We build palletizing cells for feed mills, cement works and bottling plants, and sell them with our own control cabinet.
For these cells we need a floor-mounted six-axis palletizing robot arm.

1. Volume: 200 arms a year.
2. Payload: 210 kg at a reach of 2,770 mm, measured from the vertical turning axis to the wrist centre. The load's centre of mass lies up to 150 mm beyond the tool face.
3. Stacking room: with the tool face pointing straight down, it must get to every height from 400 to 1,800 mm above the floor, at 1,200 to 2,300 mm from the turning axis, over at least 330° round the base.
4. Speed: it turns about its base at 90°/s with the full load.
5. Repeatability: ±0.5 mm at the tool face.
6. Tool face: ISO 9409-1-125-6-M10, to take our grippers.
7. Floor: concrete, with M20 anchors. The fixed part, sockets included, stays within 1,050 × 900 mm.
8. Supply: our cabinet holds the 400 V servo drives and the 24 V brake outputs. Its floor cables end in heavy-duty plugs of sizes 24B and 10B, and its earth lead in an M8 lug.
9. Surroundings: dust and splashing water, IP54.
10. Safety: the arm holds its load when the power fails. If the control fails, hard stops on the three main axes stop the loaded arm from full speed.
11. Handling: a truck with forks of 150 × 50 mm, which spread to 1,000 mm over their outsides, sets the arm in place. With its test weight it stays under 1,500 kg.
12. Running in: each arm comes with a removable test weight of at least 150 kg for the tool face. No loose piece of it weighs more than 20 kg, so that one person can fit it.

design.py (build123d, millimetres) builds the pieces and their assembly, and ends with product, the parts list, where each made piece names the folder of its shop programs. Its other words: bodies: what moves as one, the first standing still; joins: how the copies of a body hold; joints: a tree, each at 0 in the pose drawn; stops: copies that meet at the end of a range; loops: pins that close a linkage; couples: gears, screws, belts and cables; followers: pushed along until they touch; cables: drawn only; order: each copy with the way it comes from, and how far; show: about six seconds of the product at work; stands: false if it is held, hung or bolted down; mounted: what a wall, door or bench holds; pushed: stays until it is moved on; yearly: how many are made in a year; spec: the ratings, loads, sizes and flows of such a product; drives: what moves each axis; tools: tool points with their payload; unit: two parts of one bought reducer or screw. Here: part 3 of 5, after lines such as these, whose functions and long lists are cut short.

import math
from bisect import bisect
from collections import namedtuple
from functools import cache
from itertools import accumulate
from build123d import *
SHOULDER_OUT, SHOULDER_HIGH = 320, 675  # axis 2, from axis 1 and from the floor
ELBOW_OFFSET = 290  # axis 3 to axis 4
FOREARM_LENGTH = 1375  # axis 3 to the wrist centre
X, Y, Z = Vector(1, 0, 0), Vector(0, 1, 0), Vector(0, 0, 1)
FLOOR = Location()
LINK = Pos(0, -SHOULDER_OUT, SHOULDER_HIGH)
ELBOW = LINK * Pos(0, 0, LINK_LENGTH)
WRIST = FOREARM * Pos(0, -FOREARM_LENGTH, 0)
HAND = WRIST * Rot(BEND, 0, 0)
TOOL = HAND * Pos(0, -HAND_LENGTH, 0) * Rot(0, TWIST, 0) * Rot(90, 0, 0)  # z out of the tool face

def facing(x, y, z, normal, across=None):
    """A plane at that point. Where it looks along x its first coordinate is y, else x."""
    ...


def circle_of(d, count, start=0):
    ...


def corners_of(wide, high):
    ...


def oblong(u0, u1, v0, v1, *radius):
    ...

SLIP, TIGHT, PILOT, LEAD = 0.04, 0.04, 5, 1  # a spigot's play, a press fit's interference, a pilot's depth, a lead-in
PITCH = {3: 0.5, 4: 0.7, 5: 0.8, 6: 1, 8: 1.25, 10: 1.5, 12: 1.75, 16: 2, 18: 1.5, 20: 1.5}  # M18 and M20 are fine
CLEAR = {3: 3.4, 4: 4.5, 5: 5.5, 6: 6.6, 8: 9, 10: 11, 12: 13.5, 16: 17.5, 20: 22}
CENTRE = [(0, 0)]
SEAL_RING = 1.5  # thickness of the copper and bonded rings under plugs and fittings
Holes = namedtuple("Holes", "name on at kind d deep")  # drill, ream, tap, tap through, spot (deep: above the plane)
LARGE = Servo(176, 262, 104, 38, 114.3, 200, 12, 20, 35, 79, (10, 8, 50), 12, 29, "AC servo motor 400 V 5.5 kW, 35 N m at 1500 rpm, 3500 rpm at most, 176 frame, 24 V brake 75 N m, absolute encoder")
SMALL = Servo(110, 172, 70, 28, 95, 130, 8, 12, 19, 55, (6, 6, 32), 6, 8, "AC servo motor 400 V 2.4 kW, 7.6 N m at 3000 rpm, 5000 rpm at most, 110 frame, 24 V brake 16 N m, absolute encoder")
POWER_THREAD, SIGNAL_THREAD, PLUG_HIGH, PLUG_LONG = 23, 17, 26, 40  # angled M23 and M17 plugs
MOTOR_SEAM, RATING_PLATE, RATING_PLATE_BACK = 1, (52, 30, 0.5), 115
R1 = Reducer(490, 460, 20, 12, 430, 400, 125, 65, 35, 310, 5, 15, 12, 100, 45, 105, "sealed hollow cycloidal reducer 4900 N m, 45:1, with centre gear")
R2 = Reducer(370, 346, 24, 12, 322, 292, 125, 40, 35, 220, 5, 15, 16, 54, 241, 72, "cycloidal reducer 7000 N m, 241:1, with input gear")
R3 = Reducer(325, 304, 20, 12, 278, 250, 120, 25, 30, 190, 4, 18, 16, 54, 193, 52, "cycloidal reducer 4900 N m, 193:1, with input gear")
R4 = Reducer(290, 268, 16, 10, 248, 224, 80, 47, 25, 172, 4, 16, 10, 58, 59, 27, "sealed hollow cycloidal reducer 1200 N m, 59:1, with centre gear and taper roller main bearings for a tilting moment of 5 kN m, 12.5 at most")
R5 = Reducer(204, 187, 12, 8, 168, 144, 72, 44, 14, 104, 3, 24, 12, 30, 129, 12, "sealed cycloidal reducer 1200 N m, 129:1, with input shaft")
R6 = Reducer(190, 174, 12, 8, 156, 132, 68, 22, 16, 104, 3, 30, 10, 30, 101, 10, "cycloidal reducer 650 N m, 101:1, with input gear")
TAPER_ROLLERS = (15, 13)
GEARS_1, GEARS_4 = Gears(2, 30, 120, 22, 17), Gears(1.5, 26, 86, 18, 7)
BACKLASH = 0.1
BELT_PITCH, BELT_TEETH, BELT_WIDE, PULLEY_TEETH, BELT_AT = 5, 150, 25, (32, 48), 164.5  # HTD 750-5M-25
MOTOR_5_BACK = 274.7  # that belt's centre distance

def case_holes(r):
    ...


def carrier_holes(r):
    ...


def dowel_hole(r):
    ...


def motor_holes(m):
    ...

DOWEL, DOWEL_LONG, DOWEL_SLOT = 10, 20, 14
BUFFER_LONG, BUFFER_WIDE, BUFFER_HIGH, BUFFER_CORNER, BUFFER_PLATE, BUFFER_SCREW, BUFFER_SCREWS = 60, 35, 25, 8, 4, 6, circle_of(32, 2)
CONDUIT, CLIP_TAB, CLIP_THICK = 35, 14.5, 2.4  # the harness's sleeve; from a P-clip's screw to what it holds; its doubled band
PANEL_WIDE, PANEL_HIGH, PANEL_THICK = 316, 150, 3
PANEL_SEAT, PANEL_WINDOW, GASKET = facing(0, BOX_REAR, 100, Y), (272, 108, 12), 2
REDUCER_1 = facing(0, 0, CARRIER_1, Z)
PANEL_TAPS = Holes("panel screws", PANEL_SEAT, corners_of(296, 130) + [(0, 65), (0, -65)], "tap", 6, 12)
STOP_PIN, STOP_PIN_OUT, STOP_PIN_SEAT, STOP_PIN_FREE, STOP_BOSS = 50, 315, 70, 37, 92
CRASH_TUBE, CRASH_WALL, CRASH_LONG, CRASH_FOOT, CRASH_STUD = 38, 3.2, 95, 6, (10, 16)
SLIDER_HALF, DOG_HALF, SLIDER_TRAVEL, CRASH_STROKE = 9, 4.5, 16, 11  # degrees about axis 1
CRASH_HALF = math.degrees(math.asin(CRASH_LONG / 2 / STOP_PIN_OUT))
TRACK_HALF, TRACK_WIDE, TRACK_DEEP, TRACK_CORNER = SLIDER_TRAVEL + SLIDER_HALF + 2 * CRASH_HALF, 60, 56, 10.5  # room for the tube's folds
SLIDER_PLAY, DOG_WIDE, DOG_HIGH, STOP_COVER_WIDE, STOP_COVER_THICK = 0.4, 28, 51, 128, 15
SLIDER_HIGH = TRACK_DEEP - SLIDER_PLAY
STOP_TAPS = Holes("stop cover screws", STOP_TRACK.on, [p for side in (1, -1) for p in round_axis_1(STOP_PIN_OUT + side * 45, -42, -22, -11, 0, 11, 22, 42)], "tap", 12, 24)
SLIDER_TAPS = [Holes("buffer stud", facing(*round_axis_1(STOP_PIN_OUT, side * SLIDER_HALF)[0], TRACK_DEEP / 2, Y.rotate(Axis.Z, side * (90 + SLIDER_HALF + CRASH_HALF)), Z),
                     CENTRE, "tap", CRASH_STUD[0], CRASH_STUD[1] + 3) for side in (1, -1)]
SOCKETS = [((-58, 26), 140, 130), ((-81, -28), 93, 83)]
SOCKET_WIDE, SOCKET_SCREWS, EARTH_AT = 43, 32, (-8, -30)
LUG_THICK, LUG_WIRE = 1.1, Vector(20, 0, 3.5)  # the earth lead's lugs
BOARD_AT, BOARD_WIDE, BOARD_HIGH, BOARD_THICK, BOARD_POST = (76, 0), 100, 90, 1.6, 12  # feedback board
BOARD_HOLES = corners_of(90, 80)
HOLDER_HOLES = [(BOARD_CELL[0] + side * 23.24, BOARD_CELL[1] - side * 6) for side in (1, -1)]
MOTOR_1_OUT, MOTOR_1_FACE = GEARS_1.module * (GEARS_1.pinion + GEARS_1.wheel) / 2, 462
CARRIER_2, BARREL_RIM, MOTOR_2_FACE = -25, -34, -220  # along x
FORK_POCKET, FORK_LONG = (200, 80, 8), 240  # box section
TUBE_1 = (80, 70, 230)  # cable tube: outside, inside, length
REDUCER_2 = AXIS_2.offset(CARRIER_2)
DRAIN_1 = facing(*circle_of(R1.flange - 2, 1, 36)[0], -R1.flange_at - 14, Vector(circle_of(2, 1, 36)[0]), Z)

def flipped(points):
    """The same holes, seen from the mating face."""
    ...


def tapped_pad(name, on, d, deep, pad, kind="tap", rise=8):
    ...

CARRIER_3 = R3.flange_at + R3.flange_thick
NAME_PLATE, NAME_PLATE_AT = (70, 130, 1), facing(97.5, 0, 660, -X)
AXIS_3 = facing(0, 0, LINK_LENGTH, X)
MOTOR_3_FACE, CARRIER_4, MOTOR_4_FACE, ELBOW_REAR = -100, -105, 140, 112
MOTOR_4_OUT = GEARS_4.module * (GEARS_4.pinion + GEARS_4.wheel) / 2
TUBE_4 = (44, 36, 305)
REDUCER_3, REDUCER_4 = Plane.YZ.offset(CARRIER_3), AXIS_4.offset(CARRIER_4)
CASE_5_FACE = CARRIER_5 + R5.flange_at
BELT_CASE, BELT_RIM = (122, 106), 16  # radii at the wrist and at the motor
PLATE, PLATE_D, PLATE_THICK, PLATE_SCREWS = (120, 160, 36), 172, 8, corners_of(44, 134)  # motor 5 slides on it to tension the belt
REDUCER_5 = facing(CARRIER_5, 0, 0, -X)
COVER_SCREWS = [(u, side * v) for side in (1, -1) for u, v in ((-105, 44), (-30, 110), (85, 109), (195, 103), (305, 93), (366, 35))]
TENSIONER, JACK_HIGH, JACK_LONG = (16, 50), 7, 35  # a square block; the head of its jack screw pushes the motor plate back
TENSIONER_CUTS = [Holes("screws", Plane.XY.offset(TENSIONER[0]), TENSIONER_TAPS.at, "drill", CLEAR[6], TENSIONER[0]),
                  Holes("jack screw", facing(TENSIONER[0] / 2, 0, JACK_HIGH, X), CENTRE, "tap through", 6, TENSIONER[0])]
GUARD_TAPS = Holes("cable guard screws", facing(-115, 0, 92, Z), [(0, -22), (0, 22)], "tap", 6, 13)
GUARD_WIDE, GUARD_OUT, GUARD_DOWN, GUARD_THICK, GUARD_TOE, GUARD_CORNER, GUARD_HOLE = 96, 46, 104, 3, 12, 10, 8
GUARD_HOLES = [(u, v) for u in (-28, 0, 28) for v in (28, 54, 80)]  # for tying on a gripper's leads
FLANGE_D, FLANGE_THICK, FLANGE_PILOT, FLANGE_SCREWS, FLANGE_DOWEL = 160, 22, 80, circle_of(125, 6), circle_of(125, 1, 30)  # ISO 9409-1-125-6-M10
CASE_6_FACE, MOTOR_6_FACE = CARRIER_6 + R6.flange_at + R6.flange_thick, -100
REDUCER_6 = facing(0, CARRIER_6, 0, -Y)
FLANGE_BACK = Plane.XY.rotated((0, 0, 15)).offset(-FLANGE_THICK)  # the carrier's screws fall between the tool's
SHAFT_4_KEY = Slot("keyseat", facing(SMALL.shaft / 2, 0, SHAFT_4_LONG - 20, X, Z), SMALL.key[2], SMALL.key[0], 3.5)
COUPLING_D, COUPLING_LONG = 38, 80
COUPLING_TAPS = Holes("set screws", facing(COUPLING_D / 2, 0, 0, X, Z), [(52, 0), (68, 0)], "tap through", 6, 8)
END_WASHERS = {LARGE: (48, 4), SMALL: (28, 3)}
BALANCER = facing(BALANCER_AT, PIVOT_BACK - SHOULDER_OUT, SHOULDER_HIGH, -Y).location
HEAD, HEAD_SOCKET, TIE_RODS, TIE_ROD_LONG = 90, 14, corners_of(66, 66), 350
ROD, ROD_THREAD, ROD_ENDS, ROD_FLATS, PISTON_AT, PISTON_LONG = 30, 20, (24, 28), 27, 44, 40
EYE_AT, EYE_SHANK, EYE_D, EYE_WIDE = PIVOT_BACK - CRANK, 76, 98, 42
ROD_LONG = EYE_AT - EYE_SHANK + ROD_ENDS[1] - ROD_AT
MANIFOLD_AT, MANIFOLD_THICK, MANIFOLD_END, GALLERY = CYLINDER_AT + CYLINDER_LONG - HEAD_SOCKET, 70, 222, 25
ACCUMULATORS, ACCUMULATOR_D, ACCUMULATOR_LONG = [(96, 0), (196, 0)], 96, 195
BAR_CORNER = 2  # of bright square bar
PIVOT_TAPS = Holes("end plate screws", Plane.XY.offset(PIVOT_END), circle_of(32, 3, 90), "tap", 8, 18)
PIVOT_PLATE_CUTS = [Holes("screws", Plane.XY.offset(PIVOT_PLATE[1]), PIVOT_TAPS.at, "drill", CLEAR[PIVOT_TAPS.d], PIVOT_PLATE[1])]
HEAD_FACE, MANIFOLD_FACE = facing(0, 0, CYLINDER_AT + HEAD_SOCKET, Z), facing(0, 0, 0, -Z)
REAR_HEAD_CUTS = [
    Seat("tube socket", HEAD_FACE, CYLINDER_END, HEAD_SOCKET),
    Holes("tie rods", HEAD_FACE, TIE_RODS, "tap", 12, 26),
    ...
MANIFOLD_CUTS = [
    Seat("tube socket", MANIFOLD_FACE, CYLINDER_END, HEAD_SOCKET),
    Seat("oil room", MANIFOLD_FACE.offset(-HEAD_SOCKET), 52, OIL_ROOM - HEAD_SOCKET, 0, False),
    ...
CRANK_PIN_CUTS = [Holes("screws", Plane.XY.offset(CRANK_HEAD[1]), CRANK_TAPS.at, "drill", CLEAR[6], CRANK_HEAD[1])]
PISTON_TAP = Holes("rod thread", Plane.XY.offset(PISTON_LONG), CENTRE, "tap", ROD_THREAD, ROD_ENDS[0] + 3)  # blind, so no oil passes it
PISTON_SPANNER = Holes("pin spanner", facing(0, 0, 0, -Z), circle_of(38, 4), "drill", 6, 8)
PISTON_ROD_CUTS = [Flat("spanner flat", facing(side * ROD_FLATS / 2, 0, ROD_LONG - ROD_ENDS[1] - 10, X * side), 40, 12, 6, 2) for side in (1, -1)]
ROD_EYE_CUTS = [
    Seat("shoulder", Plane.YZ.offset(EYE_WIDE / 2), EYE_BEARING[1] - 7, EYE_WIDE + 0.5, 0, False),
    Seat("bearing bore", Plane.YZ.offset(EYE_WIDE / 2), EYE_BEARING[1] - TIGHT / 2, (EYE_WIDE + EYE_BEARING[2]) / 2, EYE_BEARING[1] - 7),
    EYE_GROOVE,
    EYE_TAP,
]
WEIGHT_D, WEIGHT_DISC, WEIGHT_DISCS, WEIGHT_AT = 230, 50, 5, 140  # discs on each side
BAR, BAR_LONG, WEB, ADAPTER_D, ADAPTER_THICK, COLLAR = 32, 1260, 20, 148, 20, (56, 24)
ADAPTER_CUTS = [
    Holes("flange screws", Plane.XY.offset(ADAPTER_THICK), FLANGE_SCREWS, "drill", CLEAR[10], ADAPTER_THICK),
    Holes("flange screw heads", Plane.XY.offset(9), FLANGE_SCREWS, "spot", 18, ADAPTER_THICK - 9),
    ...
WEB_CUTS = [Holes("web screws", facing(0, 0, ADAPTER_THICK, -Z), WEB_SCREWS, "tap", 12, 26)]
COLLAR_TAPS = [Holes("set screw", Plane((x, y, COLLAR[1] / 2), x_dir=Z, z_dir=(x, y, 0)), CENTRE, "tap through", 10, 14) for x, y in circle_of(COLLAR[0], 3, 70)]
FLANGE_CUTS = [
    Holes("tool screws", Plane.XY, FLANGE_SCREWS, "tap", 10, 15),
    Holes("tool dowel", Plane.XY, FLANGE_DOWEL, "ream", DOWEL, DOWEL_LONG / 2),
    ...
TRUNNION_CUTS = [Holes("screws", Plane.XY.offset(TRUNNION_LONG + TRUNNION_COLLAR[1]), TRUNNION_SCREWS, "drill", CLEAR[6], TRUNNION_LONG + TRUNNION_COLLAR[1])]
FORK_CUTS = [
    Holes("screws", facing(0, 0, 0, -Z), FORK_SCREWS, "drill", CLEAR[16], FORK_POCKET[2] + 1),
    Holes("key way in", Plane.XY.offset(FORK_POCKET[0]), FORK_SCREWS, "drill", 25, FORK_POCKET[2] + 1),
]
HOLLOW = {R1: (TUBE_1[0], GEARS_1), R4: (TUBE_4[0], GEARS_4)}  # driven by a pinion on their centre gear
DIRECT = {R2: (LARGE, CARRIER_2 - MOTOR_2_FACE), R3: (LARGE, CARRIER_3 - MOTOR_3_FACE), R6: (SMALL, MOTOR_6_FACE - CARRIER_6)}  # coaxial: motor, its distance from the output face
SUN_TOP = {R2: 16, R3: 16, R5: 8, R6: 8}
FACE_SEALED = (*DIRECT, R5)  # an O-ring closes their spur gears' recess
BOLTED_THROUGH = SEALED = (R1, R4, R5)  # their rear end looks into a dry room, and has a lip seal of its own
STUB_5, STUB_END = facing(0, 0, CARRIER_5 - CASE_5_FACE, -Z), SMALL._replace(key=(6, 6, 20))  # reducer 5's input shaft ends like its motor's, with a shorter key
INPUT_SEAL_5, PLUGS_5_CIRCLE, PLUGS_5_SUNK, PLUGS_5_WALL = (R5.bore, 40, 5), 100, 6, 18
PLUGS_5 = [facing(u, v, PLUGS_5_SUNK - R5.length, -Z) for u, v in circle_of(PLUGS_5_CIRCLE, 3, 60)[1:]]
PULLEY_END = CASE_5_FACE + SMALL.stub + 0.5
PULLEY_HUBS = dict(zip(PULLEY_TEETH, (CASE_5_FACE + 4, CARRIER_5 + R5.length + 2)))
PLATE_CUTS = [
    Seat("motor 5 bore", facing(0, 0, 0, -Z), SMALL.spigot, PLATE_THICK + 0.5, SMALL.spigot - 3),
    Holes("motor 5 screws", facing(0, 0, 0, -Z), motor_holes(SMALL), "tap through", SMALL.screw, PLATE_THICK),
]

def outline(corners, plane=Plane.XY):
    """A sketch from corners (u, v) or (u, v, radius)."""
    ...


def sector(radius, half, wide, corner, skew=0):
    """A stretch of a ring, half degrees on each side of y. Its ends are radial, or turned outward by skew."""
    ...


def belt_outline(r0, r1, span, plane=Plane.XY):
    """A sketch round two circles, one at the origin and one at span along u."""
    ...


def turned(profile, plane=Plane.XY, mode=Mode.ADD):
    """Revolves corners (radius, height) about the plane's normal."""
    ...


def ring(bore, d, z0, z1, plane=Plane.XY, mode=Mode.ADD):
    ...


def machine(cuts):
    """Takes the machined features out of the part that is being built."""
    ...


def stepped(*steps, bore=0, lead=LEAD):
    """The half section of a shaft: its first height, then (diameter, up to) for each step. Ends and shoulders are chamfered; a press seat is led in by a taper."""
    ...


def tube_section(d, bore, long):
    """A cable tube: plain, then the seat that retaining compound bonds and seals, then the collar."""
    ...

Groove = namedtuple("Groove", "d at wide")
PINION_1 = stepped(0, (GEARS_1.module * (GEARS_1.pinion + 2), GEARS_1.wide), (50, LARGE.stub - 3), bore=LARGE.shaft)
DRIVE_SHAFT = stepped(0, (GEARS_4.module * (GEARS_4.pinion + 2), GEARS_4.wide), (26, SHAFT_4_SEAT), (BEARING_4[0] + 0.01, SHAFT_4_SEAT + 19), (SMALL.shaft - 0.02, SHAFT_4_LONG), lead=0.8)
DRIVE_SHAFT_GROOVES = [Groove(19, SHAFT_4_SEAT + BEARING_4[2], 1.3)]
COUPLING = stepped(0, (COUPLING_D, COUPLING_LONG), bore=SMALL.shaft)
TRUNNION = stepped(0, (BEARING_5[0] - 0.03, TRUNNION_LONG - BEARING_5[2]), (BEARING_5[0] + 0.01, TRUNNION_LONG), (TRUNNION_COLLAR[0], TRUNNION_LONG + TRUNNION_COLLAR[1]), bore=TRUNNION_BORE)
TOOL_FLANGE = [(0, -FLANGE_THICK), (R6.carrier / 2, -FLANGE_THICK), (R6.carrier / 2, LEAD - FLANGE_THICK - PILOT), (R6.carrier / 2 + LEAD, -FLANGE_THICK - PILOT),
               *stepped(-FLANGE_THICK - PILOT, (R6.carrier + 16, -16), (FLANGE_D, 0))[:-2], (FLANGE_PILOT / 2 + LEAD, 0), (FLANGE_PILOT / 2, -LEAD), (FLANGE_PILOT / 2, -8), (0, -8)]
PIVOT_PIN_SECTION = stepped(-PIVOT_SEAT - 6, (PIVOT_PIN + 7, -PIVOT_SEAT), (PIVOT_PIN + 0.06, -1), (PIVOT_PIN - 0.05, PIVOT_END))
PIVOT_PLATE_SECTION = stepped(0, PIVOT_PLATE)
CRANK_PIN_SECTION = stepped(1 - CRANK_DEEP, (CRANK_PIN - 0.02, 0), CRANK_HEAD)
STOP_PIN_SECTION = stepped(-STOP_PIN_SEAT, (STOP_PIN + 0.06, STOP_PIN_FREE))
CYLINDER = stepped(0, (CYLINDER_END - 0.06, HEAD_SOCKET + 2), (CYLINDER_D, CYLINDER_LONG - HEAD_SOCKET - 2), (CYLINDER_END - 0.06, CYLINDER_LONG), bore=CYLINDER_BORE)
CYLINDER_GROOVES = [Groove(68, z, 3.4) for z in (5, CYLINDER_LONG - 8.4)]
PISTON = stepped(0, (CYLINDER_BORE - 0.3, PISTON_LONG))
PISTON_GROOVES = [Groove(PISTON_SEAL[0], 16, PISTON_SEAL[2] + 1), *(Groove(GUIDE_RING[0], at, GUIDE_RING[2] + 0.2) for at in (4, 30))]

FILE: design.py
PISTON_ROD = stepped(0, (ROD_THREAD, ROD_ENDS[0]), (ROD - 0.05, ROD_LONG - ROD_ENDS[1]), (ROD_THREAD, ROD_LONG))
PISTON_ROD_GROOVES = [Groove(17.6, z, 4) for z in (ROD_ENDS[0] - 4, ROD_LONG - ROD_ENDS[1])]
ADAPTER = stepped(-PILOT, (FLANGE_PILOT - 2 * SLIP, 0), (ADAPTER_D, ADAPTER_THICK))
WEIGHT = stepped(0, (WEIGHT_D, WEIGHT_DISC), bore=BAR + 0.4)
COLLAR_SECTION = stepped(0, COLLAR, bore=BAR + 0.1)


def washer_section(m):
    return stepped(0, END_WASHERS[m], bore=CLEAR[m.end_screw], lead=0.4)


def lathe_piece(profile, grooves=(), cuts=()):
    with BuildPart() as piece:
        turned(profile)
        for groove in grooves:
            ring(groove.d, groove.d + 11, groove.at, groove.at + groove.wide, mode=Mode.SUBTRACT)
        machine(cuts)
    return piece.part


def toothed(module, teeth):
    """The outline of an involute spur gear of 20 degrees, with a tooth along x."""
    pitch = module * teeth / 2
    base, root, tip = pitch * math.cos(math.radians(20)), pitch - 1.25 * module, pitch + module

    def involute(r):
        angle = math.acos(min(base / r, 1))
        return math.tan(angle) - angle

    def at(r, angle):
        return Vector(r * math.cos(angle), r * math.sin(angle))

    half = (math.pi * module / 2 - BACKLASH) / (2 * pitch) + involute(pitch)
    foot = max(base, root)
    flank = [(r, half - involute(r)) for r in (foot + (tip - foot) * f for f in (0, 0.15, 0.35, 0.65, 1))]
    edges = []
    for k in range(teeth):
        a, step = 2 * math.pi * k / teeth, 2 * math.pi / teeth
        for side in (-1, 1):
            edges += [Edge.make_three_point_arc(*(at(r, a + side * t) for r, t in part)) for part in (flank[:3], flank[2:])]
            if foot > root:
                edges.append(Edge.make_line(at(root, a + side * half), at(foot, a + side * half)))
        edges.append(Edge.make_three_point_arc(at(tip, a - flank[-1][1]), at(tip, a), at(tip, a + flank[-1][1])))
        edges.append(Edge.make_three_point_arc(at(root, a + flank[0][1]), at(root, a + step / 2), at(root, a + step - flank[0][1])))
    return Face(Wire.combine(edges)[0])


def keyway_top(m):
    """From the axis to the floor of a hub's keyway, DIN 6885."""
    return m.shaft / 2 + {10: 3.3, 6: 2.8}[m.key[0]]


def keyway(m, z0, z1):
    extrude(outline(oblong(0, keyway_top(m), -m.key[0] / 2, m.key[0] / 2), Plane.XY.offset(z0)), z1 - z0, mode=Mode.SUBTRACT)


def cut_teeth(gears):
    with BuildPart() as gaps:
        ring(0, gears.module * (gears.pinion + 4), 0, gears.wide)
        extrude(toothed(gears.module, gears.pinion), gears.wide, dir=Z, mode=Mode.SUBTRACT)
    add(gaps.part, mode=Mode.SUBTRACT)


def make_axis_1_pinion():
    with BuildPart() as pinion:
        turned(PINION_1)
        cut_teeth(GEARS_1)
        keyway(LARGE, 0, LARGE.stub)
    return pinion.part


def make_axis_4_pinion_shaft():
    with BuildPart() as shaft:
        add(lathe_piece(DRIVE_SHAFT, DRIVE_SHAFT_GROOVES, [SHAFT_4_KEY]))
        cut_teeth(GEARS_4)
    return shaft.part


def make_coupling():
    with BuildPart() as sleeve:
        turned(COUPLING)
        keyway(SMALL, 0, COUPLING_LONG)
        machine([COUPLING_TAPS])
    return sleeve.part


def make_large_end_washer():
    return lathe_piece(washer_section(LARGE))


def make_small_end_washer():
    return lathe_piece(washer_section(SMALL))


def make_axis_1_cable_tube():
    return lathe_piece(tube_section(*TUBE_1))


def make_axis_4_cable_tube():
    return lathe_piece(tube_section(*TUBE_4))


def make_trunnion():
    return lathe_piece(TRUNNION, cuts=TRUNNION_CUTS)


def make_tool_flange():
    return lathe_piece(TOOL_FLANGE, cuts=FLANGE_CUTS)


def make_pivot_pin():
    return lathe_piece(PIVOT_PIN_SECTION, cuts=[PIVOT_TAPS])


def make_pivot_end_plate():
    return lathe_piece(PIVOT_PLATE_SECTION, cuts=PIVOT_PLATE_CUTS)


def make_crank_pin():
    return lathe_piece(CRANK_PIN_SECTION, cuts=CRANK_PIN_CUTS)


def make_balancer_tube():
    return lathe_piece(CYLINDER, CYLINDER_GROOVES)


def make_piston():
    return lathe_piece(PISTON, PISTON_GROOVES, [PISTON_TAP, PISTON_SPANNER])


def make_piston_rod():
    return lathe_piece(PISTON_ROD, PISTON_ROD_GROOVES, PISTON_ROD_CUTS)


def make_stop_pin():
    return lathe_piece(STOP_PIN_SECTION)


SLIDER_OUTLINE, DOG_OUTLINE = (STOP_PIN_OUT, SLIDER_HALF, TRACK_WIDE - SLIDER_PLAY, 3, CRASH_HALF), (STOP_PIN_OUT, DOG_HALF, DOG_WIDE, 3)


def make_stop_slider():
    with BuildPart() as slider:
        extrude(sector(*SLIDER_OUTLINE), SLIDER_HIGH)
        extrude(sector(*DOG_OUTLINE), SLIDER_HIGH + DOG_HIGH)
        machine(SLIDER_TAPS)
    return slider.part


def stop_cover_outline():
    with BuildSketch() as cover:
        add(sector(STOP_PIN_OUT, TRACK_HALF + 5, STOP_COVER_WIDE, 20))
        add(sector(STOP_PIN_OUT, DOG_HALF + SLIDER_TRAVEL + CRASH_STROKE + 2, DOG_WIDE + 2, 8), mode=Mode.SUBTRACT)
        with Locations(*STOP_TAPS.at):
            Circle(CLEAR[STOP_TAPS.d] / 2, mode=Mode.SUBTRACT)
    return cover.sketch


def make_stop_cover():
    with BuildPart() as cover:
        extrude(stop_cover_outline(), STOP_COVER_THICK)
    return cover.part


def make_belt_tensioner():
    with BuildPart() as block:
        extrude(outline(corners_of(*TENSIONER)), TENSIONER[0])
        machine(TENSIONER_CUTS)
    return block.part


MANIFOLD_OUTLINE = [(-HEAD / 2, -HEAD / 2, 6), (HEAD / 2, -HEAD / 2, 12), (MANIFOLD_END, -22, 6), (MANIFOLD_END, 22, 6), (HEAD / 2, HEAD / 2, 12), (-HEAD / 2, HEAD / 2, 6)]
ROD_EYE_OUTLINE = [(-20, -EYE_SHANK, 2), (20, -EYE_SHANK, 2), (EYE_D / 2, -12, 40), (EYE_D / 2, EYE_D / 2, 46), (-EYE_D / 2, EYE_D / 2, 46), (-EYE_D / 2, -12, 40)]


def make_rear_head():
    with BuildPart() as head:
        extrude(outline(oblong(-HEAD / 2, HEAD / 2, -HEAD / 2, HEAD / 2, BAR_CORNER), HEAD_FACE), -HEAD / 2 - HEAD_FACE.origin.Z)
        machine(REAR_HEAD_CUTS)
    return head.part


def make_manifold():
    with BuildPart() as block:
        extrude(outline(MANIFOLD_OUTLINE), MANIFOLD_THICK)
        machine(MANIFOLD_CUTS)
    return block.part


def make_rod_eye():
    with BuildPart() as eye:
        extrude(outline(ROD_EYE_OUTLINE, Plane.YZ), EYE_WIDE / 2, both=True)
        machine(ROD_EYE_CUTS)
    return eye.part


def make_weight_adapter():
    return lathe_piece(ADAPTER, cuts=ADAPTER_CUTS)


def web_outline():
    r, foot = WEIGHT_D / 2 - 4, ADAPTER_D / 2 - 2
    with BuildSketch() as web:
        with Locations((0, WEIGHT_AT)):
            Circle(r)
        add(outline([(-foot, ADAPTER_THICK, 4), (foot, ADAPTER_THICK, 4), (r * 0.96, WEIGHT_AT - r * 0.28), (-r * 0.96, WEIGHT_AT - r * 0.28)]))
        with Locations((0, WEIGHT_AT)):
            Circle(BAR / 2 + 0.2, mode=Mode.SUBTRACT)
    return web.sketch


def make_weight_web():
    with BuildPart() as web:
        extrude(Plane.YZ * web_outline(), WEB / 2, both=True)
        machine(WEB_CUTS)
    return web.part


def make_weight_bar():
    return lathe_piece(oblong(0, BAR / 2, -BAR_LONG / 2, BAR_LONG / 2))


@cache
def make_weight_disc():
    return lathe_piece(WEIGHT)


@cache
def make_weight_collar():
    return lathe_piece(COLLAR_SECTION, cuts=COLLAR_TAPS)


@cache
def make_fork_pocket():
    wide, high, wall = FORK_POCKET
    with BuildPart() as pocket:
        with BuildSketch(Plane.YZ), Locations((0, wide / 2)):
            RectangleRounded(high, wide, 2 * wall)
            RectangleRounded(high - 2 * wall, wide - 2 * wall, wall, mode=Mode.SUBTRACT)
        extrude(amount=FORK_LONG / 2, both=True)
        machine(FORK_CUTS)
    return pocket.part

SOCKET_HOLES = [(u + a, v + b) for (u, v), _, span in SOCKETS for a, b in corners_of(span, SOCKET_SCREWS)]
POST_HOLES = [(BOARD_AT[0] + u, BOARD_AT[1] + v) for u, v in BOARD_HOLES]


def panel_outline():
    with BuildSketch() as panel:
        RectangleRounded(PANEL_WIDE, PANEL_HIGH, 8)
        for at, _, span in SOCKETS:
            with Locations(at):
                RectangleRounded(span - 18, 35, 3, mode=Mode.SUBTRACT)
        for points, screw in ((PANEL_TAPS.at, 6), (SOCKET_HOLES, 4), (POST_HOLES, 3), ([EARTH_AT], 8)):
            with Locations(*points):
                Circle(CLEAR[screw] / 2, mode=Mode.SUBTRACT)
    return panel.sketch


def make_connector_panel():
    with BuildPart() as panel:
        extrude(panel_outline(), PANEL_THICK)
    return panel.part


def gasket_outline():
    with BuildSketch() as gasket:
        RectangleRounded(PANEL_WIDE, PANEL_HIGH, 8)
        RectangleRounded(*PANEL_WINDOW, mode=Mode.SUBTRACT)
        with Locations(*PANEL_TAPS.at):
            Circle(CLEAR[6] / 2, mode=Mode.SUBTRACT)
    return gasket.sketch


def make_panel_gasket():
    with BuildPart() as gasket:
        extrude(gasket_outline(), GASKET)
    return gasket.part


def cover_gasket_outline():
    wrist, motor = BELT_CASE
    with BuildSketch() as gasket:
        add(belt_outline(wrist - 2, motor - 2, MOTOR_5_BACK))
        add(belt_outline(wrist - BELT_RIM, motor - BELT_RIM, MOTOR_5_BACK), mode=Mode.SUBTRACT)
        with Locations(*COVER_SCREWS):
            Circle(CLEAR[5] / 2, mode=Mode.SUBTRACT)
    return gasket.sketch


def make_cover_gasket():
    with BuildPart() as gasket:
        extrude(cover_gasket_outline(), GASKET)
    return gasket.part


def name_plate_outline():
    wide, high, _ = NAME_PLATE
    return outline(oblong(-wide / 2, wide / 2, -high / 2, high / 2, 6))


def make_name_plate():
    with BuildPart() as plate:
        extrude(name_plate_outline(), NAME_PLATE[2])
    return plate.part


def make_cable_guard():
    """Its foot lies on z = 0 over the screws; its leg hangs down outside the near cheek."""
    t = GUARD_THICK
    with BuildPart() as guard:
        extrude(outline([(GUARD_TOE, 0), (GUARD_TOE, t), (-GUARD_OUT - t, t, 2 * t), (-GUARD_OUT - t, -GUARD_DOWN), (-GUARD_OUT, -GUARD_DOWN), (-GUARD_OUT, 0, t)], Plane.XZ), GUARD_WIDE / 2, both=True)
        fillet(guard.edges().filter_by(Axis.X).group_by(Axis.Z)[0], GUARD_CORNER)
        with Locations(*GUARD_TAPS.at):
            Cylinder(CLEAR[6] / 2, 4 * t, mode=Mode.SUBTRACT)
        with Locations(Plane.YZ.offset(-GUARD_OUT)), Locations(*flipped(GUARD_HOLES)):
            Cylinder(GUARD_HOLE / 2, 4 * t, mode=Mode.SUBTRACT)
    return guard.part


def make_feedback_board():
    with BuildPart() as board:
        with BuildSketch():
            Rectangle(BOARD_WIDE, BOARD_HIGH)
            with Locations(*BOARD_HOLES):
                Circle(1.6, mode=Mode.SUBTRACT)
            with Locations(*HOLDER_HOLES):
                Circle(1.3, mode=Mode.SUBTRACT)
        extrude(amount=BOARD_THICK)
    return board.part


def motor_plate_outline():
    with BuildSketch() as plate:
        RectangleRounded(*PLATE)
        Circle(PLATE_CUTS[0].cored / 2, mode=Mode.SUBTRACT)
        with Locations(*PLATE_SCREWS):
            SlotOverall(12, 7, mode=Mode.SUBTRACT)
    return plate.sketch


def make_motor_plate():
    with BuildPart() as plate:
        extrude(motor_plate_outline(), PLATE_THICK)
        machine(PLATE_CUTS)
    return plate.part


# ================================================================ bought: standard parts
@cache
def sleeve(bore, d, long, z=0):
    """A plain ring: bush, seal, bearing ring, washer."""
    with BuildPart() as piece:
        ring(bore, d, z, z + long)
    return piece.part


def bearing_ring(bore, d, wide, outer):
    split, rib, play = round(bore + (d - bore) / 3), round(d - (d - bore) / 4), 0.05 * outer
    with BuildPart() as race:
        mode = Mode.SUBTRACT if outer else Mode.ADD
        ring(bore, d if outer else split, 0, wide)
        ring(bore, split + 2 * play, 0, wide, mode=mode)
        ring(bore, rib + play, wide / 4 - play, 0.75 * wide + play, mode=mode)
    return race.part


def wrapped_bush(bore, d, long):
    """It is a little larger than the H7 bore that it is pressed into."""
    return sleeve(bore, d + TIGHT, long)


def hexagon(across, z0, z1, mode=Mode.ADD):
    extrude(outline(circle_of(across / math.cos(math.pi / 6), 6), Plane.XY.offset(z0)), z1 - z0, mode=mode)


@cache
def cap_screw(d, long):
    head, key = {3: (5.5, 2.5), 4: (7, 3), 5: (8.5, 4), 6: (10, 5), 8: (13, 6), 10: (16, 8), 12: (18, 10), 16: (24, 14)}[d]
    with BuildPart() as screw:
        turned([(0, -long), (d / 2 - 0.6, -long), (d / 2, 0.6 - long), (d / 2, 0), (head / 2, 0), (head / 2, 0.9 * d), (head / 2 - 0.1 * d, d), (0, d)])
        hexagon(key, 0.45 * d, d, Mode.SUBTRACT)
    return screw.part


def hexagon_screw(d, long, across, high):
    with BuildPart() as screw:
        turned([(0, -long), (d / 2 - 0.6, -long), (d / 2, 0.6 - long), (d / 2, 0), (0, 0)])
        hexagon(across, 0, high)
    return screw.part


@cache
def set_screw(d, long):
    with BuildPart() as screw:
        turned(stepped(-long, (d, 0), lead=0.6))
        hexagon(d / 2, -0.4 * long, 0, Mode.SUBTRACT)
    return screw.part


@cache
def nut(d, across, high):
    with BuildPart() as piece:
        hexagon(across, 0, high)
        ring(0, d, 0, high, mode=Mode.SUBTRACT)
    return piece.part


@cache
def lock_nut(d, across, high, overall):
    with BuildPart() as piece:
        add(nut(d, across, high))
        turned([(d / 2, high), (0.47 * across, high), (0.4 * across, overall), (d / 2, overall)])
    return piece.part


@cache
def dowel():
    return lathe_piece(stepped(0, (DOWEL, DOWEL_LONG)))


@cache
def o_ring(bore, cord, z=0):
    with BuildPart() as seal, Locations((0, 0, z)):
        Torus((bore + cord) / 2, cord / 2)
    return seal.part


@cache
def circlip(bore, thick, back, lug, gap):
    """DIN 471: it thins toward its two lugs."""
    r = bore / 2
    with BuildPart() as clip:
        with BuildSketch():
            with Locations((0, 0.2 * back)):
                Circle(r + 0.8 * back)
            add(outline(oblong(-gap / 2 - lug, gap / 2 + lug, -r - lug, 0)))
            Circle(r + lug, mode=Mode.INTERSECT)
            Circle(r, mode=Mode.SUBTRACT)
            add(outline(oblong(-gap / 2, gap / 2, -bore, 0)), mode=Mode.SUBTRACT)
            with Locations(*((side * (gap + lug) / 2, -r - lug / 3) for side in (1, -1))):
                Circle(1, mode=Mode.SUBTRACT)
        extrude(amount=thick)
    return clip.part


def bore_circlip(d, thick, back, lug, gap):
    """DIN 472: its lugs point inward."""
    r = d / 2
    with BuildPart() as clip:
        with BuildSketch():
            Circle(r)
            with Locations((0, -0.2 * back)):
                Circle(r - 0.8 * back, mode=Mode.SUBTRACT)
            with Locations(*((side * (gap + lug) / 2, 0.7 * lug - r) for side in (1, -1))):
                Circle(lug / 2)
                Circle(1.5, mode=Mode.SUBTRACT)
            add(outline(oblong(-gap / 2, gap / 2, -d, 0)), mode=Mode.SUBTRACT)
        extrude(amount=thick)
    return clip.part


def u_cup(bore, d, high, lip=0.5):
    """As it is before fitting: the heel lies on z = 0, and the lips spread toward the oil."""
    inner, outer = bore / 2, d / 2
    return lathe_piece([(inner, 0), (outer, 0), (outer, high / 2), (outer + lip, high - 1), (outer - 1, high), ((inner + outer) / 2, high / 2), (inner + 1, high), (inner - lip, high - 1), (inner, high / 2)])


def key_floor(m):
    """The floor of a shaft's keyseat, from the shaft's end."""
    return facing(keyway_top(m) - 0.3 - m.key[1], 0, -m.key[2] / 2 - 4, X, Z)


@cache
def parallel_key(m):
    wide, high, long = m.key
    with BuildPart() as key:
        with BuildSketch():
            SlotOverall(long, wide)
        extrude(amount=high)
    return key.part


@cache
def oil_plug():
    with BuildPart() as plug:
        turned(stepped(-12, (18, 0), (23, 4), lead=0.5))
        hexagon(8, -3.5, 4, Mode.SUBTRACT)
    return plug.part


def buffer_layer(z0, z1, hole):
    with BuildPart() as layer:
        with BuildSketch(Plane.XY.offset(z0)):
            RectangleRounded(BUFFER_LONG, BUFFER_WIDE, BUFFER_CORNER)
            with Locations(*BUFFER_SCREWS):
                Circle(hole / 2, mode=Mode.SUBTRACT)
        extrude(amount=z1 - z0)
    return layer.part


@cache
def buffer(high=BUFFER_HIGH):
    return buffer_layer(BUFFER_PLATE, high, 11)


def crash_buffer():
    r, (d, long) = CRASH_TUBE / 2, CRASH_STUD
    return lathe_piece([(0, -long), (d / 2, -long), (d / 2, 0), (r, 0), (r, CRASH_LONG - 3), (r - 1.5, CRASH_LONG), (r - CRASH_WALL, CRASH_LONG), (r - CRASH_WALL, CRASH_FOOT), (0, CRASH_FOOT)])


def clip_loop(d):
    return Vector(d / 2 + CLIP_TAB, 0, d / 2 + 2.5)


@cache
def p_clip(d):
    """DIN 3016, band 20. Its screw stands on the origin."""
    loop = facing(*clip_loop(d), Y)
    with BuildPart() as clip:
        extrude(outline(oblong(-10, loop.origin.X, -10, 10, 3)), CLIP_THICK)
        ring(d, d + 4.6, -10, 10, loop)
        ring(0, 8.4, 0, 3, mode=Mode.SUBTRACT)
    return clip.part


def grommet(bore, holes):
    """A rubber insert with a hole for each cable, a little larger than its bore."""
    with BuildPart() as insert:
        turned(stepped(-10, (bore + 1, 10)))
        for d, at in holes:
            ring(0, d, -10, 10, facing(*at, 0, Z), Mode.SUBTRACT)
    return insert.part


@cache
def earth_lug():
    """Its eye lies on z = 0; the wire leaves along x."""
    with BuildPart() as lug:
        ring(0, 16, 0, LUG_THICK)
        extrude(outline(oblong(0, LUG_WIRE.X - 1, -2.5, 2.5)), LUG_THICK)
        ring(0, 6.6, -8, 0, facing(*LUG_WIRE, X))
        ring(0, 8.4, 0, 2, mode=Mode.SUBTRACT)
    return lug.part


def port_fitting(d, long):
    """A hexagon with an M18 stud, and a nose of that size."""
    with BuildPart() as fitting:
        turned(stepped(-12, (18, 0), (26, 2), (d, long), lead=0.5))
        hexagon(24, 2, 12)
        ring(0, 5, -12, 8, mode=Mode.SUBTRACT)
    return fitting.part


def panel_socket(long, span):
    with BuildPart() as socket:
        extrude(outline(oblong(-long / 2, long / 2, -SOCKET_WIDE / 2, SOCKET_WIDE / 2, 5)), 4)
        extrude(outline(oblong(5 - span / 2, span / 2 - 5, -SOCKET_WIDE / 2, SOCKET_WIDE / 2, 5)), 28)
        extrude(outline(oblong(9 - span / 2, span / 2 - 9, -18, 18, 2), Plane.XY.offset(28)), -12, mode=Mode.SUBTRACT)
        extrude(outline(oblong(12 - span / 2, span / 2 - 12, -15, 15, 2), Plane.XY.offset(25)), -40)  # the contact insert
        with Locations(*corners_of(span, SOCKET_SCREWS)):
            Cylinder(CLEAR[4] / 2, 10, mode=Mode.SUBTRACT)
    return socket.part


@cache
def motor_plug(thread):
    """An angled plug: its nut screws down along z, its cable leaves along x."""
    with BuildPart() as plug:
        turned([(0, 2), (thread / 2 + 3, 2), (thread / 2 + 3, PLUG_HIGH + thread / 2 + 2, 5), (0, PLUG_HIGH + thread / 2 + 2)])
        turned(stepped(0, (thread - 2, PLUG_LONG - 12), (thread + 1, PLUG_LONG), lead=0.5), facing(0, 0, PLUG_HIGH, X))
        ring(0, thread, 0, 13, mode=Mode.SUBTRACT)
    return plug.part


@cache
def accumulator():
    r = ACCUMULATOR_D / 2
    with BuildPart() as vessel:
        turned([(4, -12), (9, -12), (9, 0), (14, 0), (14, 18), (r, 18, 32), (r, ACCUMULATOR_LONG - 14, 32), (14, ACCUMULATOR_LONG - 14), (14, ACCUMULATOR_LONG), (0, ACCUMULATOR_LONG),
                (0, ACCUMULATOR_LONG - 20), (r - 6, ACCUMULATOR_LONG - 20, 26), (r - 6, 24, 26), (4, 24)])
        hexagon(30, 0, 14)
        ring(0, 8, 0, 14, mode=Mode.SUBTRACT)
    return vessel.part


def gauge():
    with BuildPart() as dial:
        turned([(0, 8), (2.5, 8), (2.5, -12), (10, -12), (10, 0), (14, 0), (14, 2), (10, 2), (10, 12), (31.5, 12, 3), (31.5, 38), (29, 38), (29, 36), (0, 36)])
        hexagon(24, 2, 10)
        ring(0, 5, 0, 8, mode=Mode.SUBTRACT)
    return dial.part


def timing_pulley(teeth):
    """HTD 5M with a keyed bore; z = 0 is the middle of the belt. Only the small one has flanges."""
    r, half = teeth * BELT_PITCH / (2 * math.pi) - 0.572, BELT_WIDE / 2 + 0.5
    with BuildPart() as pulley:
        with BuildSketch():
            Circle(r)
            with PolarLocations(r, teeth):
                SlotOverall(4.4, 3.3, mode=Mode.SUBTRACT)
        extrude(amount=half, both=True)
        for side in (1, -1) * (teeth == min(PULLEY_TEETH)):
            ring(0, 2 * r + 6, side * half, side * (half + 1.5))
        ring(0, 32, PULLEY_HUBS[teeth] - BELT_AT, 0)
        ring(0, SMALL.shaft, -60, 60, mode=Mode.SUBTRACT)
        ring(0, END_WASHERS[SMALL][0] + 2, PULLEY_END - BELT_AT, 60, mode=Mode.SUBTRACT)
        keyway(SMALL, -60, 60)
    return pulley.part


def timing_belt():
    small, large = (teeth * BELT_PITCH / (2 * math.pi) for teeth in PULLEY_TEETH)
    with BuildPart() as belt:
        extrude(belt_outline(large + 1.17, small + 1.17, MOTOR_5_BACK), BELT_WIDE / 2, both=True)
        extrude(belt_outline(large - 0.55, small - 0.55, MOTOR_5_BACK), BELT_WIDE / 2, both=True, mode=Mode.SUBTRACT)
    return belt.part


# ================================================================ bought: servo motors. The flange lies on z = 0, the shaft points to +z, the sockets to +x
def motor_rooms(m):
    """Along z: the front bearing's rear, the end of the stator's room, the rear bearing's rear, the end of the brake's room."""
    return -m.flange - 2, -round(0.68 * m.length), -round(0.68 * m.length) - m.flange + 5, 5 - m.length


def motor_sockets(m):
    """Power and brake; feedback and thermistor."""
    return [facing(m.frame / 2, side * round(0.14 * m.frame), back - m.length, X, Z) for side, back in ((-1, 52), (1, 18))]


def shaft_end(m, end):
    """Cuts the keyseat and the tapped centre hole of a shaft that ends on that plane."""
    add(end.location * key_floor(m).location * parallel_key(m), mode=Mode.SUBTRACT)
    ring(0, m.end_screw, -2.5 * m.end_screw, 0, end, Mode.SUBTRACT)


@cache
def motor_frame(m):
    half, notch = m.frame / 2, round(m.circle / 8 ** 0.5 - m.screw)
    front, middle, rear, end = motor_rooms(m)
    with BuildPart() as frame:
        with BuildSketch() as across:
            Rectangle(m.frame, m.frame)
            with Locations(*corners_of(2 * notch + 60, 2 * notch + 60)):
                RectangleRounded(60, 60, m.screw, mode=Mode.SUBTRACT)  # room for the screws and their key
        extrude(amount=-m.length)
        chamfer(frame.faces().sort_by(Axis.Z)[0].edges(), 2)
        for z in (-m.flange, middle, 34 - m.length):  # seams between flange, stator, brake and end shield
            with BuildSketch(Plane.XY.offset(z)):
                Rectangle(m.frame + 2, m.frame + 2)
                offset(across.sketch, -MOTOR_SEAM, mode=Mode.SUBTRACT)
            extrude(amount=-MOTOR_SEAM, mode=Mode.SUBTRACT)
        extrude(outline(oblong(-half, half, -half, half, m.screw + 2)), -m.flange)
        turned(stepped(-1, (m.spigot - SLIP, 3), lead=0.5))
        with Locations(*motor_holes(m)):
            Cylinder(CLEAR[m.screw] / 2, 2 * m.flange, mode=Mode.SUBTRACT)
        for socket, thread in zip(motor_sockets(m), (POWER_THREAD, SIGNAL_THREAD)):
            ring(0, thread + 4, -1, 2, socket)
            ring(0, thread, 2, 12, socket)
        ring(0, 2 * m.shaft + 8, -m.length, 3, mode=Mode.SUBTRACT)
        ring(0, 0.88 * m.frame, middle, front, mode=Mode.SUBTRACT)
        ring(0, 0.76 * m.frame, end, rear, mode=Mode.SUBTRACT)
        ring(m.spigot + 1, m.spigot + 7, -1.6, 0, mode=Mode.SUBTRACT)
    return frame.part


@cache
def motor_rotor(m):
    front, middle, rear, _ = motor_rooms(m)
    with BuildPart() as rotor:
        turned(stepped(-m.length - 16, (10, -m.length), (m.shaft + 4.94, middle + 0.03), (m.shaft + 12, middle + 20), (round(0.5 * m.frame), front - 20), (m.shaft + 12, front - 0.03),
                       (m.shaft + 4.94, 4), (m.shaft - 0.02, m.stub), lead=0.5))
        shaft_end(m, Plane.XY.offset(m.stub))
    return rotor.part


@cache
def motor_stator(m):
    front, middle, _, _ = motor_rooms(m)
    bore = round(0.5 * m.frame) + 2
    with BuildPart() as stator:
        ring(bore, 0.88 * m.frame, middle + 20, front - 20)
        turned(oblong(bore / 2 + 3, 0.39 * m.frame, middle + 3, front - 3, 5))  # end windings
    return stator.part


def motor_bearing(m):
    return sleeve(m.shaft + 5, 2 * m.shaft + 8, m.flange - 5)


def motor_bearings(m):
    return [Pos(0, 0, z) for z in motor_rooms(m)[::2]]


def motor_seal(m):
    return sleeve(m.shaft + 5, 2 * m.shaft + 8, 7, -5)


def motor_o_ring(m):
    return o_ring(m.spigot + 2, 2, -0.6)


def motor_brake(m):
    _, _, rear, end = motor_rooms(m)
    return sleeve(m.shaft + 6, 0.7 * m.frame, rear - end - 4, end + 4)


def motor_encoder(m):
    return sleeve(11, 2 * m.shaft + 16, 18, -m.length - 18)


def rating_plate():
    with BuildPart() as plate:
        with BuildSketch():
            RectangleRounded(*RATING_PLATE[:2], 2)
        extrude(amount=RATING_PLATE[2])
    return plate.part


@cache
def motor_cap(m):
    r, top = m.cap_d / 2, -m.length - m.cap
    return lathe_piece([(r, -m.length), (r - 3, top, 9), (0, top), (0, top + 3), (r - 6, top + 3, 6), (r - 3, -m.length)])


# ================================================================ bought: reducers. The output face lies on z = 0; their inner teeth, lobes and pins are not drawn
def reducer_sizes(r):
    """The main bearings' section, the recess for the spur gears, and the cranks' circle, as radii."""
    recess, sun = r.bolt_circle / 2 - r.bolt, r.bore / 2 if r in HOLLOW else r.bore / 4
    return main_bearing(r)[0], recess, sun, (recess + sun) / 2


def main_bearing(r):
    return TAPER_ROLLERS if r is R4 else (round(r.carrier / 20), 0.12 * r.length)


def posts(r, more=0):
    with BuildSketch() as sectors:
        for k in range(3):
            span = (r.group - 1) * r.step
            SlotArc(Edge.make_circle(min(r.bolt_circle, r.carrier - 40) / 2, start_angle=120 * k - span / 2, end_angle=120 * k + span / 2), 2 * r.bolt + more)
    return sectors.sketch


def reducer_case(r):
    ball, *_ = reducer_sizes(r)
    bore, out, long, far = r.carrier / 2 + 0.5, (r.case - SLIP) / 2, r.length, -r.flange_at - r.flange_thick
    with BuildPart() as case:
        turned([(bore + 6, -8), (out - LEAD, -8), (out, -8 - LEAD), (out, -r.flange_at), (r.flange / 2, -r.flange_at), (r.flange / 2, far), (out, far), (out, far - 2), (out - 1.8, far - 2),
                (out - 1.8, far - 5.2), (out, far - 5.2), (out, LEAD - long), (out - LEAD, -long), (bore, -long), (bore, -0.67 * long), (bore - ball / 2, -0.67 * long),
                (bore - ball / 2, -0.37 * long), (bore, -0.37 * long), (bore, -16), (bore + 6, -16)])
        machine([Holes("screws", Plane.XY.offset(-r.flange_at), case_holes(r), "drill", r.screw if r is R4 else CLEAR[r.screw], r.flange_thick)])
        if r in SEALED:
            ring(0, 2 * bore + 12, -long, 8 - long, mode=Mode.SUBTRACT)
        if r is R1:
            machine([*tapped_pad("oil drain", DRAIN_1, 18, 14, 26), Holes("oil way", DRAIN_1, CENTRE, "drill", 8, 58)])
    return case.part


def reducer_carrier(r):
    ball, recess, _, crank = reducer_sizes(r)
    out, neck, long = (r.carrier - SLIP) / 2, r.carrier / 2 - ball - 0.03, r.length
    front, rear = main_bearing(r)[1] + 0.03 - 0.37 * long, -main_bearing(r)[1] - 0.03 - 0.67 * long  # the bearings' shoulders
    with BuildPart() as carrier:
        turned([(0, -0.24 * long), (recess, -0.24 * long), (recess, 0), (out - LEAD, 0), (out, -LEAD), (out, front), (neck, front), (neck, -0.37 * long), (0, -0.37 * long)])
        turned([(0, -0.67 * long), (neck, -0.67 * long), (neck, rear), (out, rear), (out, -long), (0, -long)])
        extrude(Pos(0, 0, -0.37 * long) * posts(r), 0.3 * long, dir=-Z)
        ring(0, r.bore, 8 * (r in HOLLOW) - long, 0, mode=Mode.SUBTRACT)
        ring(0, r.bore + 3, -0.34 * long, -0.28 * long, mode=Mode.SUBTRACT)  # locates the input gear
        with Locations(*circle_of(2 * crank, 3, 60)):
            Cylinder(r.carrier / 36, 1.8 * long, mode=Mode.SUBTRACT)
        if r in FACE_SEALED:  # for the O-ring of the output face
            ring(0, 2 * recess + 5.4, -1.6, 0, mode=Mode.SUBTRACT)
        if r is R5:
            ring(0, INPUT_SEAL_5[1], -long, INPUT_SEAL_5[2] - long, mode=Mode.SUBTRACT)
            machine([cut for seat in PLUGS_5 for cut in tapped_pad("oil plug", seat, 18, PLUGS_5_WALL, 26, "tap through")])
        if r in HOLLOW:  # it seals on the cable tube
            ring(0, HOLLOW[r][0], -long, 0, mode=Mode.SUBTRACT)
            ring(0, HOLLOW[r][0] + 5, 2 - long, 6 - long, mode=Mode.SUBTRACT)
        machine([Holes("dowel", Plane.XY, dowel_hole(r), "drill", DOWEL, DOWEL_LONG / 2)])
        if r in BOLTED_THROUGH:
            machine([Holes("screws", Plane.XY, carrier_holes(r), "drill", CLEAR[r.bolt], long), through_heads(r)])
        else:
            machine([Holes("screws", Plane.XY, carrier_holes(r), "drill", r.bolt, 2 * r.bolt)])
    return carrier.part


def through_heads(r):
    return Holes("screw heads", facing(0, 0, r.bolt + 2 - r.length, -Z), carrier_holes(r), "spot", 1.5 * r.bolt + 2.5, r.bolt + 2)


def reducer_bearing(r):
    return sleeve(r.carrier - 2 * reducer_sizes(r)[0], r.carrier + 1, main_bearing(r)[1])


def reducer_bearings(r):
    return [Pos(0, 0, -0.37 * r.length), Pos(0, 0, -0.67 * r.length - main_bearing(r)[1])]


def reducer_seal(r):
    return sleeve(r.carrier, r.carrier + 13, 8, -16)


def reducer_seals(r):
    return [Pos(), Pos(0, 0, 16 - r.length)][:1 + (r in SEALED)]


def reducer_o_ring(r):
    return o_ring(r.case - SLIP - 3.6, 2.5, -r.flange_at - r.flange_thick - 3.5)


def face_seal(r):
    return o_ring(2 * reducer_sizes(r)[1] + 1.4, 2, -0.6)


def input_seal(r):
    return Pos(0, 0, -r.length) * u_cup(*INPUT_SEAL_5)


def tube_seal(r):
    return o_ring(HOLLOW[r][0] - 1.4, 3.2, 4 - r.length)


@cache
def reducer_crank(r):
    """A crankshaft with its spur gear and two eccentrics in opposite phase."""
    _, recess, sun, _ = reducer_sizes(r)
    with BuildPart() as crank:
        ring(0, r.carrier / 18, -0.9 * r.length, -0.1 * r.length)
        ring(0, recess - sun - 1, -0.23 * r.length, -0.12 * r.length)
        for way, f in ((1, 0.515), (-1, 0.66)):
            ring(0, r.carrier / 14, -f * r.length, (0.135 - f) * r.length, facing(way * r.carrier / 250, 0, 0, Z))
    return crank.part


def reducer_cranks(r):
    return [Pos(*p) for p in circle_of(2 * reducer_sizes(r)[3], 3, 60)]


@cache
def reducer_disc(r):
    ball, _, _, crank = reducer_sizes(r)
    throw = r.carrier / 250
    with BuildPart() as disc:
        with BuildSketch():
            Circle(r.carrier / 2 - ball / 2 - throw)
            Circle(r.bore / 2 + throw + 0.3, mode=Mode.SUBTRACT)
            add(posts(r, 2 * throw + 1), mode=Mode.SUBTRACT)
            with PolarLocations(crank, 3, 60):
                Circle(r.carrier / 28, mode=Mode.SUBTRACT)
        extrude(amount=0.135 * r.length)
    return disc.part


def reducer_discs(r):
    return [Pos(way * r.carrier / 250, 0, -f * r.length) for way, f in ((1, 0.515), (-1, 0.66))]


def reducer_input(r):
    """The sun gear: on a hollow centre gear, on a stub for a pulley, or on a hub for the motor's shaft."""
    long, sun = r.length, reducer_sizes(r)[2]
    with BuildPart() as gear:
        ring(0, r.bore + 2.8, 0.03 - 0.34 * long, -0.03 - 0.28 * long)
        if r in HOLLOW:
            tube, gears = HOLLOW[r]
            ring(0, r.bore - 0.08, 10 - long, gears.above)
            extrude(Pos(0, 0, gears.above) * toothed(gears.module, gears.wheel), gears.wide, dir=Z)
            ring(0, tube + 2, -long, long, mode=Mode.SUBTRACT)
        else:
            ring(0, r.bore - 0.08, -long, -0.25 * long)
            ring(0, 2 * sun, -0.25 * long, -SUN_TOP[r])
        if r is R5:
            ring(0, 28, -long - 2, -long)
            turned(stepped(20, (SMALL.shaft - 0.02, SMALL.stub), lead=0.5), STUB_5)
            shaft_end(STUB_END, STUB_5.offset(SMALL.stub))
        elif r in DIRECT:
            m, back = DIRECT[r]
            ring(0, r.bore - 0.08, 4 - back, -long)
            ring(0, m.shaft, -back, m.stub - back, mode=Mode.SUBTRACT)
            ring(0, CLEAR[m.end_screw] - 0.4, -back, 0, mode=Mode.SUBTRACT)
            keyway(m, -back, m.stub - back)
    return gear.part


# ================================================================ where everything sits
FRAMES = {"base": FLOOR, "column": FLOOR, "link": LINK, "elbow": ELBOW, "forearm": WRIST, "hand": HAND, "tool": TOOL, "cylinder": BALANCER, "rod": BALANCER, "slider": FLOOR}
# Each axis: its motor, the body that carries it and its flange's plane; its reducer, and body and plane of its case and of its carrier; the way its plugs point
Drive = namedtuple("Drive", "motor body flange reducer case carrier outlet")
FROM_WRIST = Pos(0, FOREARM_LENGTH, 0)
DRIVES = {
    1: Drive(LARGE, "column", facing(-MOTOR_1_OUT, 0, MOTOR_1_FACE, -Z, Y), R1, ("base", REDUCER_1), ("column", REDUCER_1), X),
    2: Drive(LARGE, "column", facing(MOTOR_2_FACE, -SHOULDER_OUT, SHOULDER_HIGH, X, -Z), R2, ("column", REDUCER_2), ("link", Plane.YZ.offset(CARRIER_2)), Y),
    3: Drive(LARGE, "elbow", Plane.YZ.offset(MOTOR_3_FACE), R3, ("elbow", REDUCER_3), ("link", AXIS_3.offset(CARRIER_3)), X),
    4: Drive(SMALL, "elbow", facing(0, MOTOR_4_FACE, ELBOW_OFFSET + MOTOR_4_OUT, -Y), R4, ("forearm", facing(0, FOREARM_LENGTH + CARRIER_4, 0, Y, -Z)), ("elbow", REDUCER_4), -Y),
    5: Drive(SMALL, "forearm", facing(CASE_5_FACE, MOTOR_5_BACK, 0, X, -Y), R5, ("forearm", REDUCER_5), ("hand", REDUCER_5), -Z),
    6: Drive(SMALL, "hand", facing(0, MOTOR_6_FACE, 0, -Y, Z), R6, ("hand", REDUCER_6), ("tool", FLANGE_BACK), -X - Y / 2),
}
FRAMES |= {f"{part} {k}": FRAMES[d.body] for k, d in DRIVES.items() for part in ("rotor", "input") if part == "rotor" or d.reducer not in DIRECT}
SIZE_NAME = {LARGE: "Large", SMALL: "Small", STUB_END: "Short"}
PIECES, PLACES, DOWEL_HOSTS = {}, {}, []


def on(body, plane=Plane.XY, points=CENTRE, z=0):
    """Places on that body, at points of a plane in its frame."""
    return [(body, FRAMES[body] * getattr(plane, "location", plane) * Pos(u, v, z)) for u, v in points]


def enter(name, entry, *places):
    """Lists a piece and the places of its copies; gives the names of these copies."""
    PIECES[name] = entry
    before = len(PLACES.setdefault(name, []))
    PLACES[name] += [place for some in places for place in some]
    return [f"{name}-{k + 1}" for k in range(before, len(PLACES[name]))]


def made(name, material, finish, *places, **more):
    return enter(name, {"folder": name.lower().replace(" ", "_"), "material": material, "finish": finish, **more}, *places)


def standard(name, size, *places):
    return enter(name, {"bought": size}, *places)


def bought(name, sold_as, material, finish, grams, *places, **more):
    return enter(name, {"bought": sold_as, "material": material, "finish": finish, "grams": round(grams, 1), **more}, *places)


def screws(d, long, *places, **more):
    # Class 12.9, set with threadlocker; on aluminium they get the torque of class 8.8. The standard's size alone names them
    return enter(f"Screw M{d}x{long}", {"bought": f"ISO4762 M{d}x{long}", **more}, *places)


def threads(plane, points, d, deep, male=False, pitch=None):
    return [{"male": male, "d": d, "pitch": pitch or PITCH[d], "from": list(plane.from_local_coords((u, v, 0))), "to": list(plane.from_local_coords((u, v, -deep)))} for u, v in points]


def place_of(copy):
    name, _, number = copy.rpartition("-")
    return Plane(PLACES[name][int(number) - 1][1])


def put(copies, travel=150, way=1):
    """A step of the assembly: the copies come in along the first one's own z, or along a given way."""
    return {"put": copies, "from": list(way if isinstance(way, Vector) else place_of(copies[0]).z_dir * way), "travel": travel}


def each(copies, travel=60, way=1):
    return [put([copy], travel, way) for copy in copies]


def stretched(copies):
    return {"put": copies, "in_place": "opened"}  # O-rings are stretched over the land into their groove


def group(name, steps, way, travel=300, **more):
    """Built on the bench, then fitted as one."""
    return [{"group": name, "steps": steps}, {"put": ["@" + name], "from": list(way), "travel": travel, **more}]


ORANGE, DARK, GREY, AMBER = "#f58214 paint", "#2b2b2e paint", "#5c5c60 paint", "#f5a832 plastic"
IRON, ALLOY, MILD, C45, CRMO, CASE_STEEL, BALL_STEEL = "ductile iron", "aluminium A356", "mild steel S235", "steel C45", "alloy steel 42CrMo4", "case-hardening steel 16MnCr5", "bearing steel 100Cr6"
S355 = "structural steel S355"
BARE, BLACKENED, ZINC, RUBBER, PLASTIC = "steel", "blackened steel", "zinc steel", "black rubber", "black plastic"


def dowels(host, *places):
    DOWEL_HOSTS.append(host)
    return standard("Dowel", f"ISO2338 {DOWEL}x{DOWEL_LONG}", *places)


def key(m, body, end):
    wide, high, long = m.key
    return bought(f"{SIZE_NAME[m]} key", f"parallel key DIN6885 A {wide}x{high}x{long}", C45, BARE, wide * high * long * 0.0075, on(body, end.location * key_floor(m).location))


def end_washer(m, body, plane):
    """Holds a hub on a shaft's end."""
    return [put(made(f"{SIZE_NAME[m]} end washer", C45, BLACKENED, on(body, plane))), put(screws(m.end_screw, {LARGE: 30, SMALL: 16}[m], on(body, plane, z=END_WASHERS[m][1])))]


def stud(d):
    return threads(Plane.XY, CENTRE, d, 12, True)


def oil_plugs(body, *seats, travel=60):
    return [*each(bought("Sealing ring", "flat sealing ring DIN 7603 18 x 22 x 1.5, copper, for M18", "copper", "copper", 1.6, *(on(body, seat) for seat in seats)), travel),
            *each(bought("Oil plug", "screw plug DIN908 M18x1.5, steel, hexagon socket 8", MILD, ZINC, 32, *(on(body, seat, z=SEAL_RING) for seat in seats), threads=stud(18)), travel)]


def bonded_seals(d, *places):
    return bought(f"Bonded seal M{d}", f"bonded seal M{d}, {d + 0.7} x {d + 8} x 1.5, nitrile, 400 bar", MILD, ZINC, 2.2, *places)
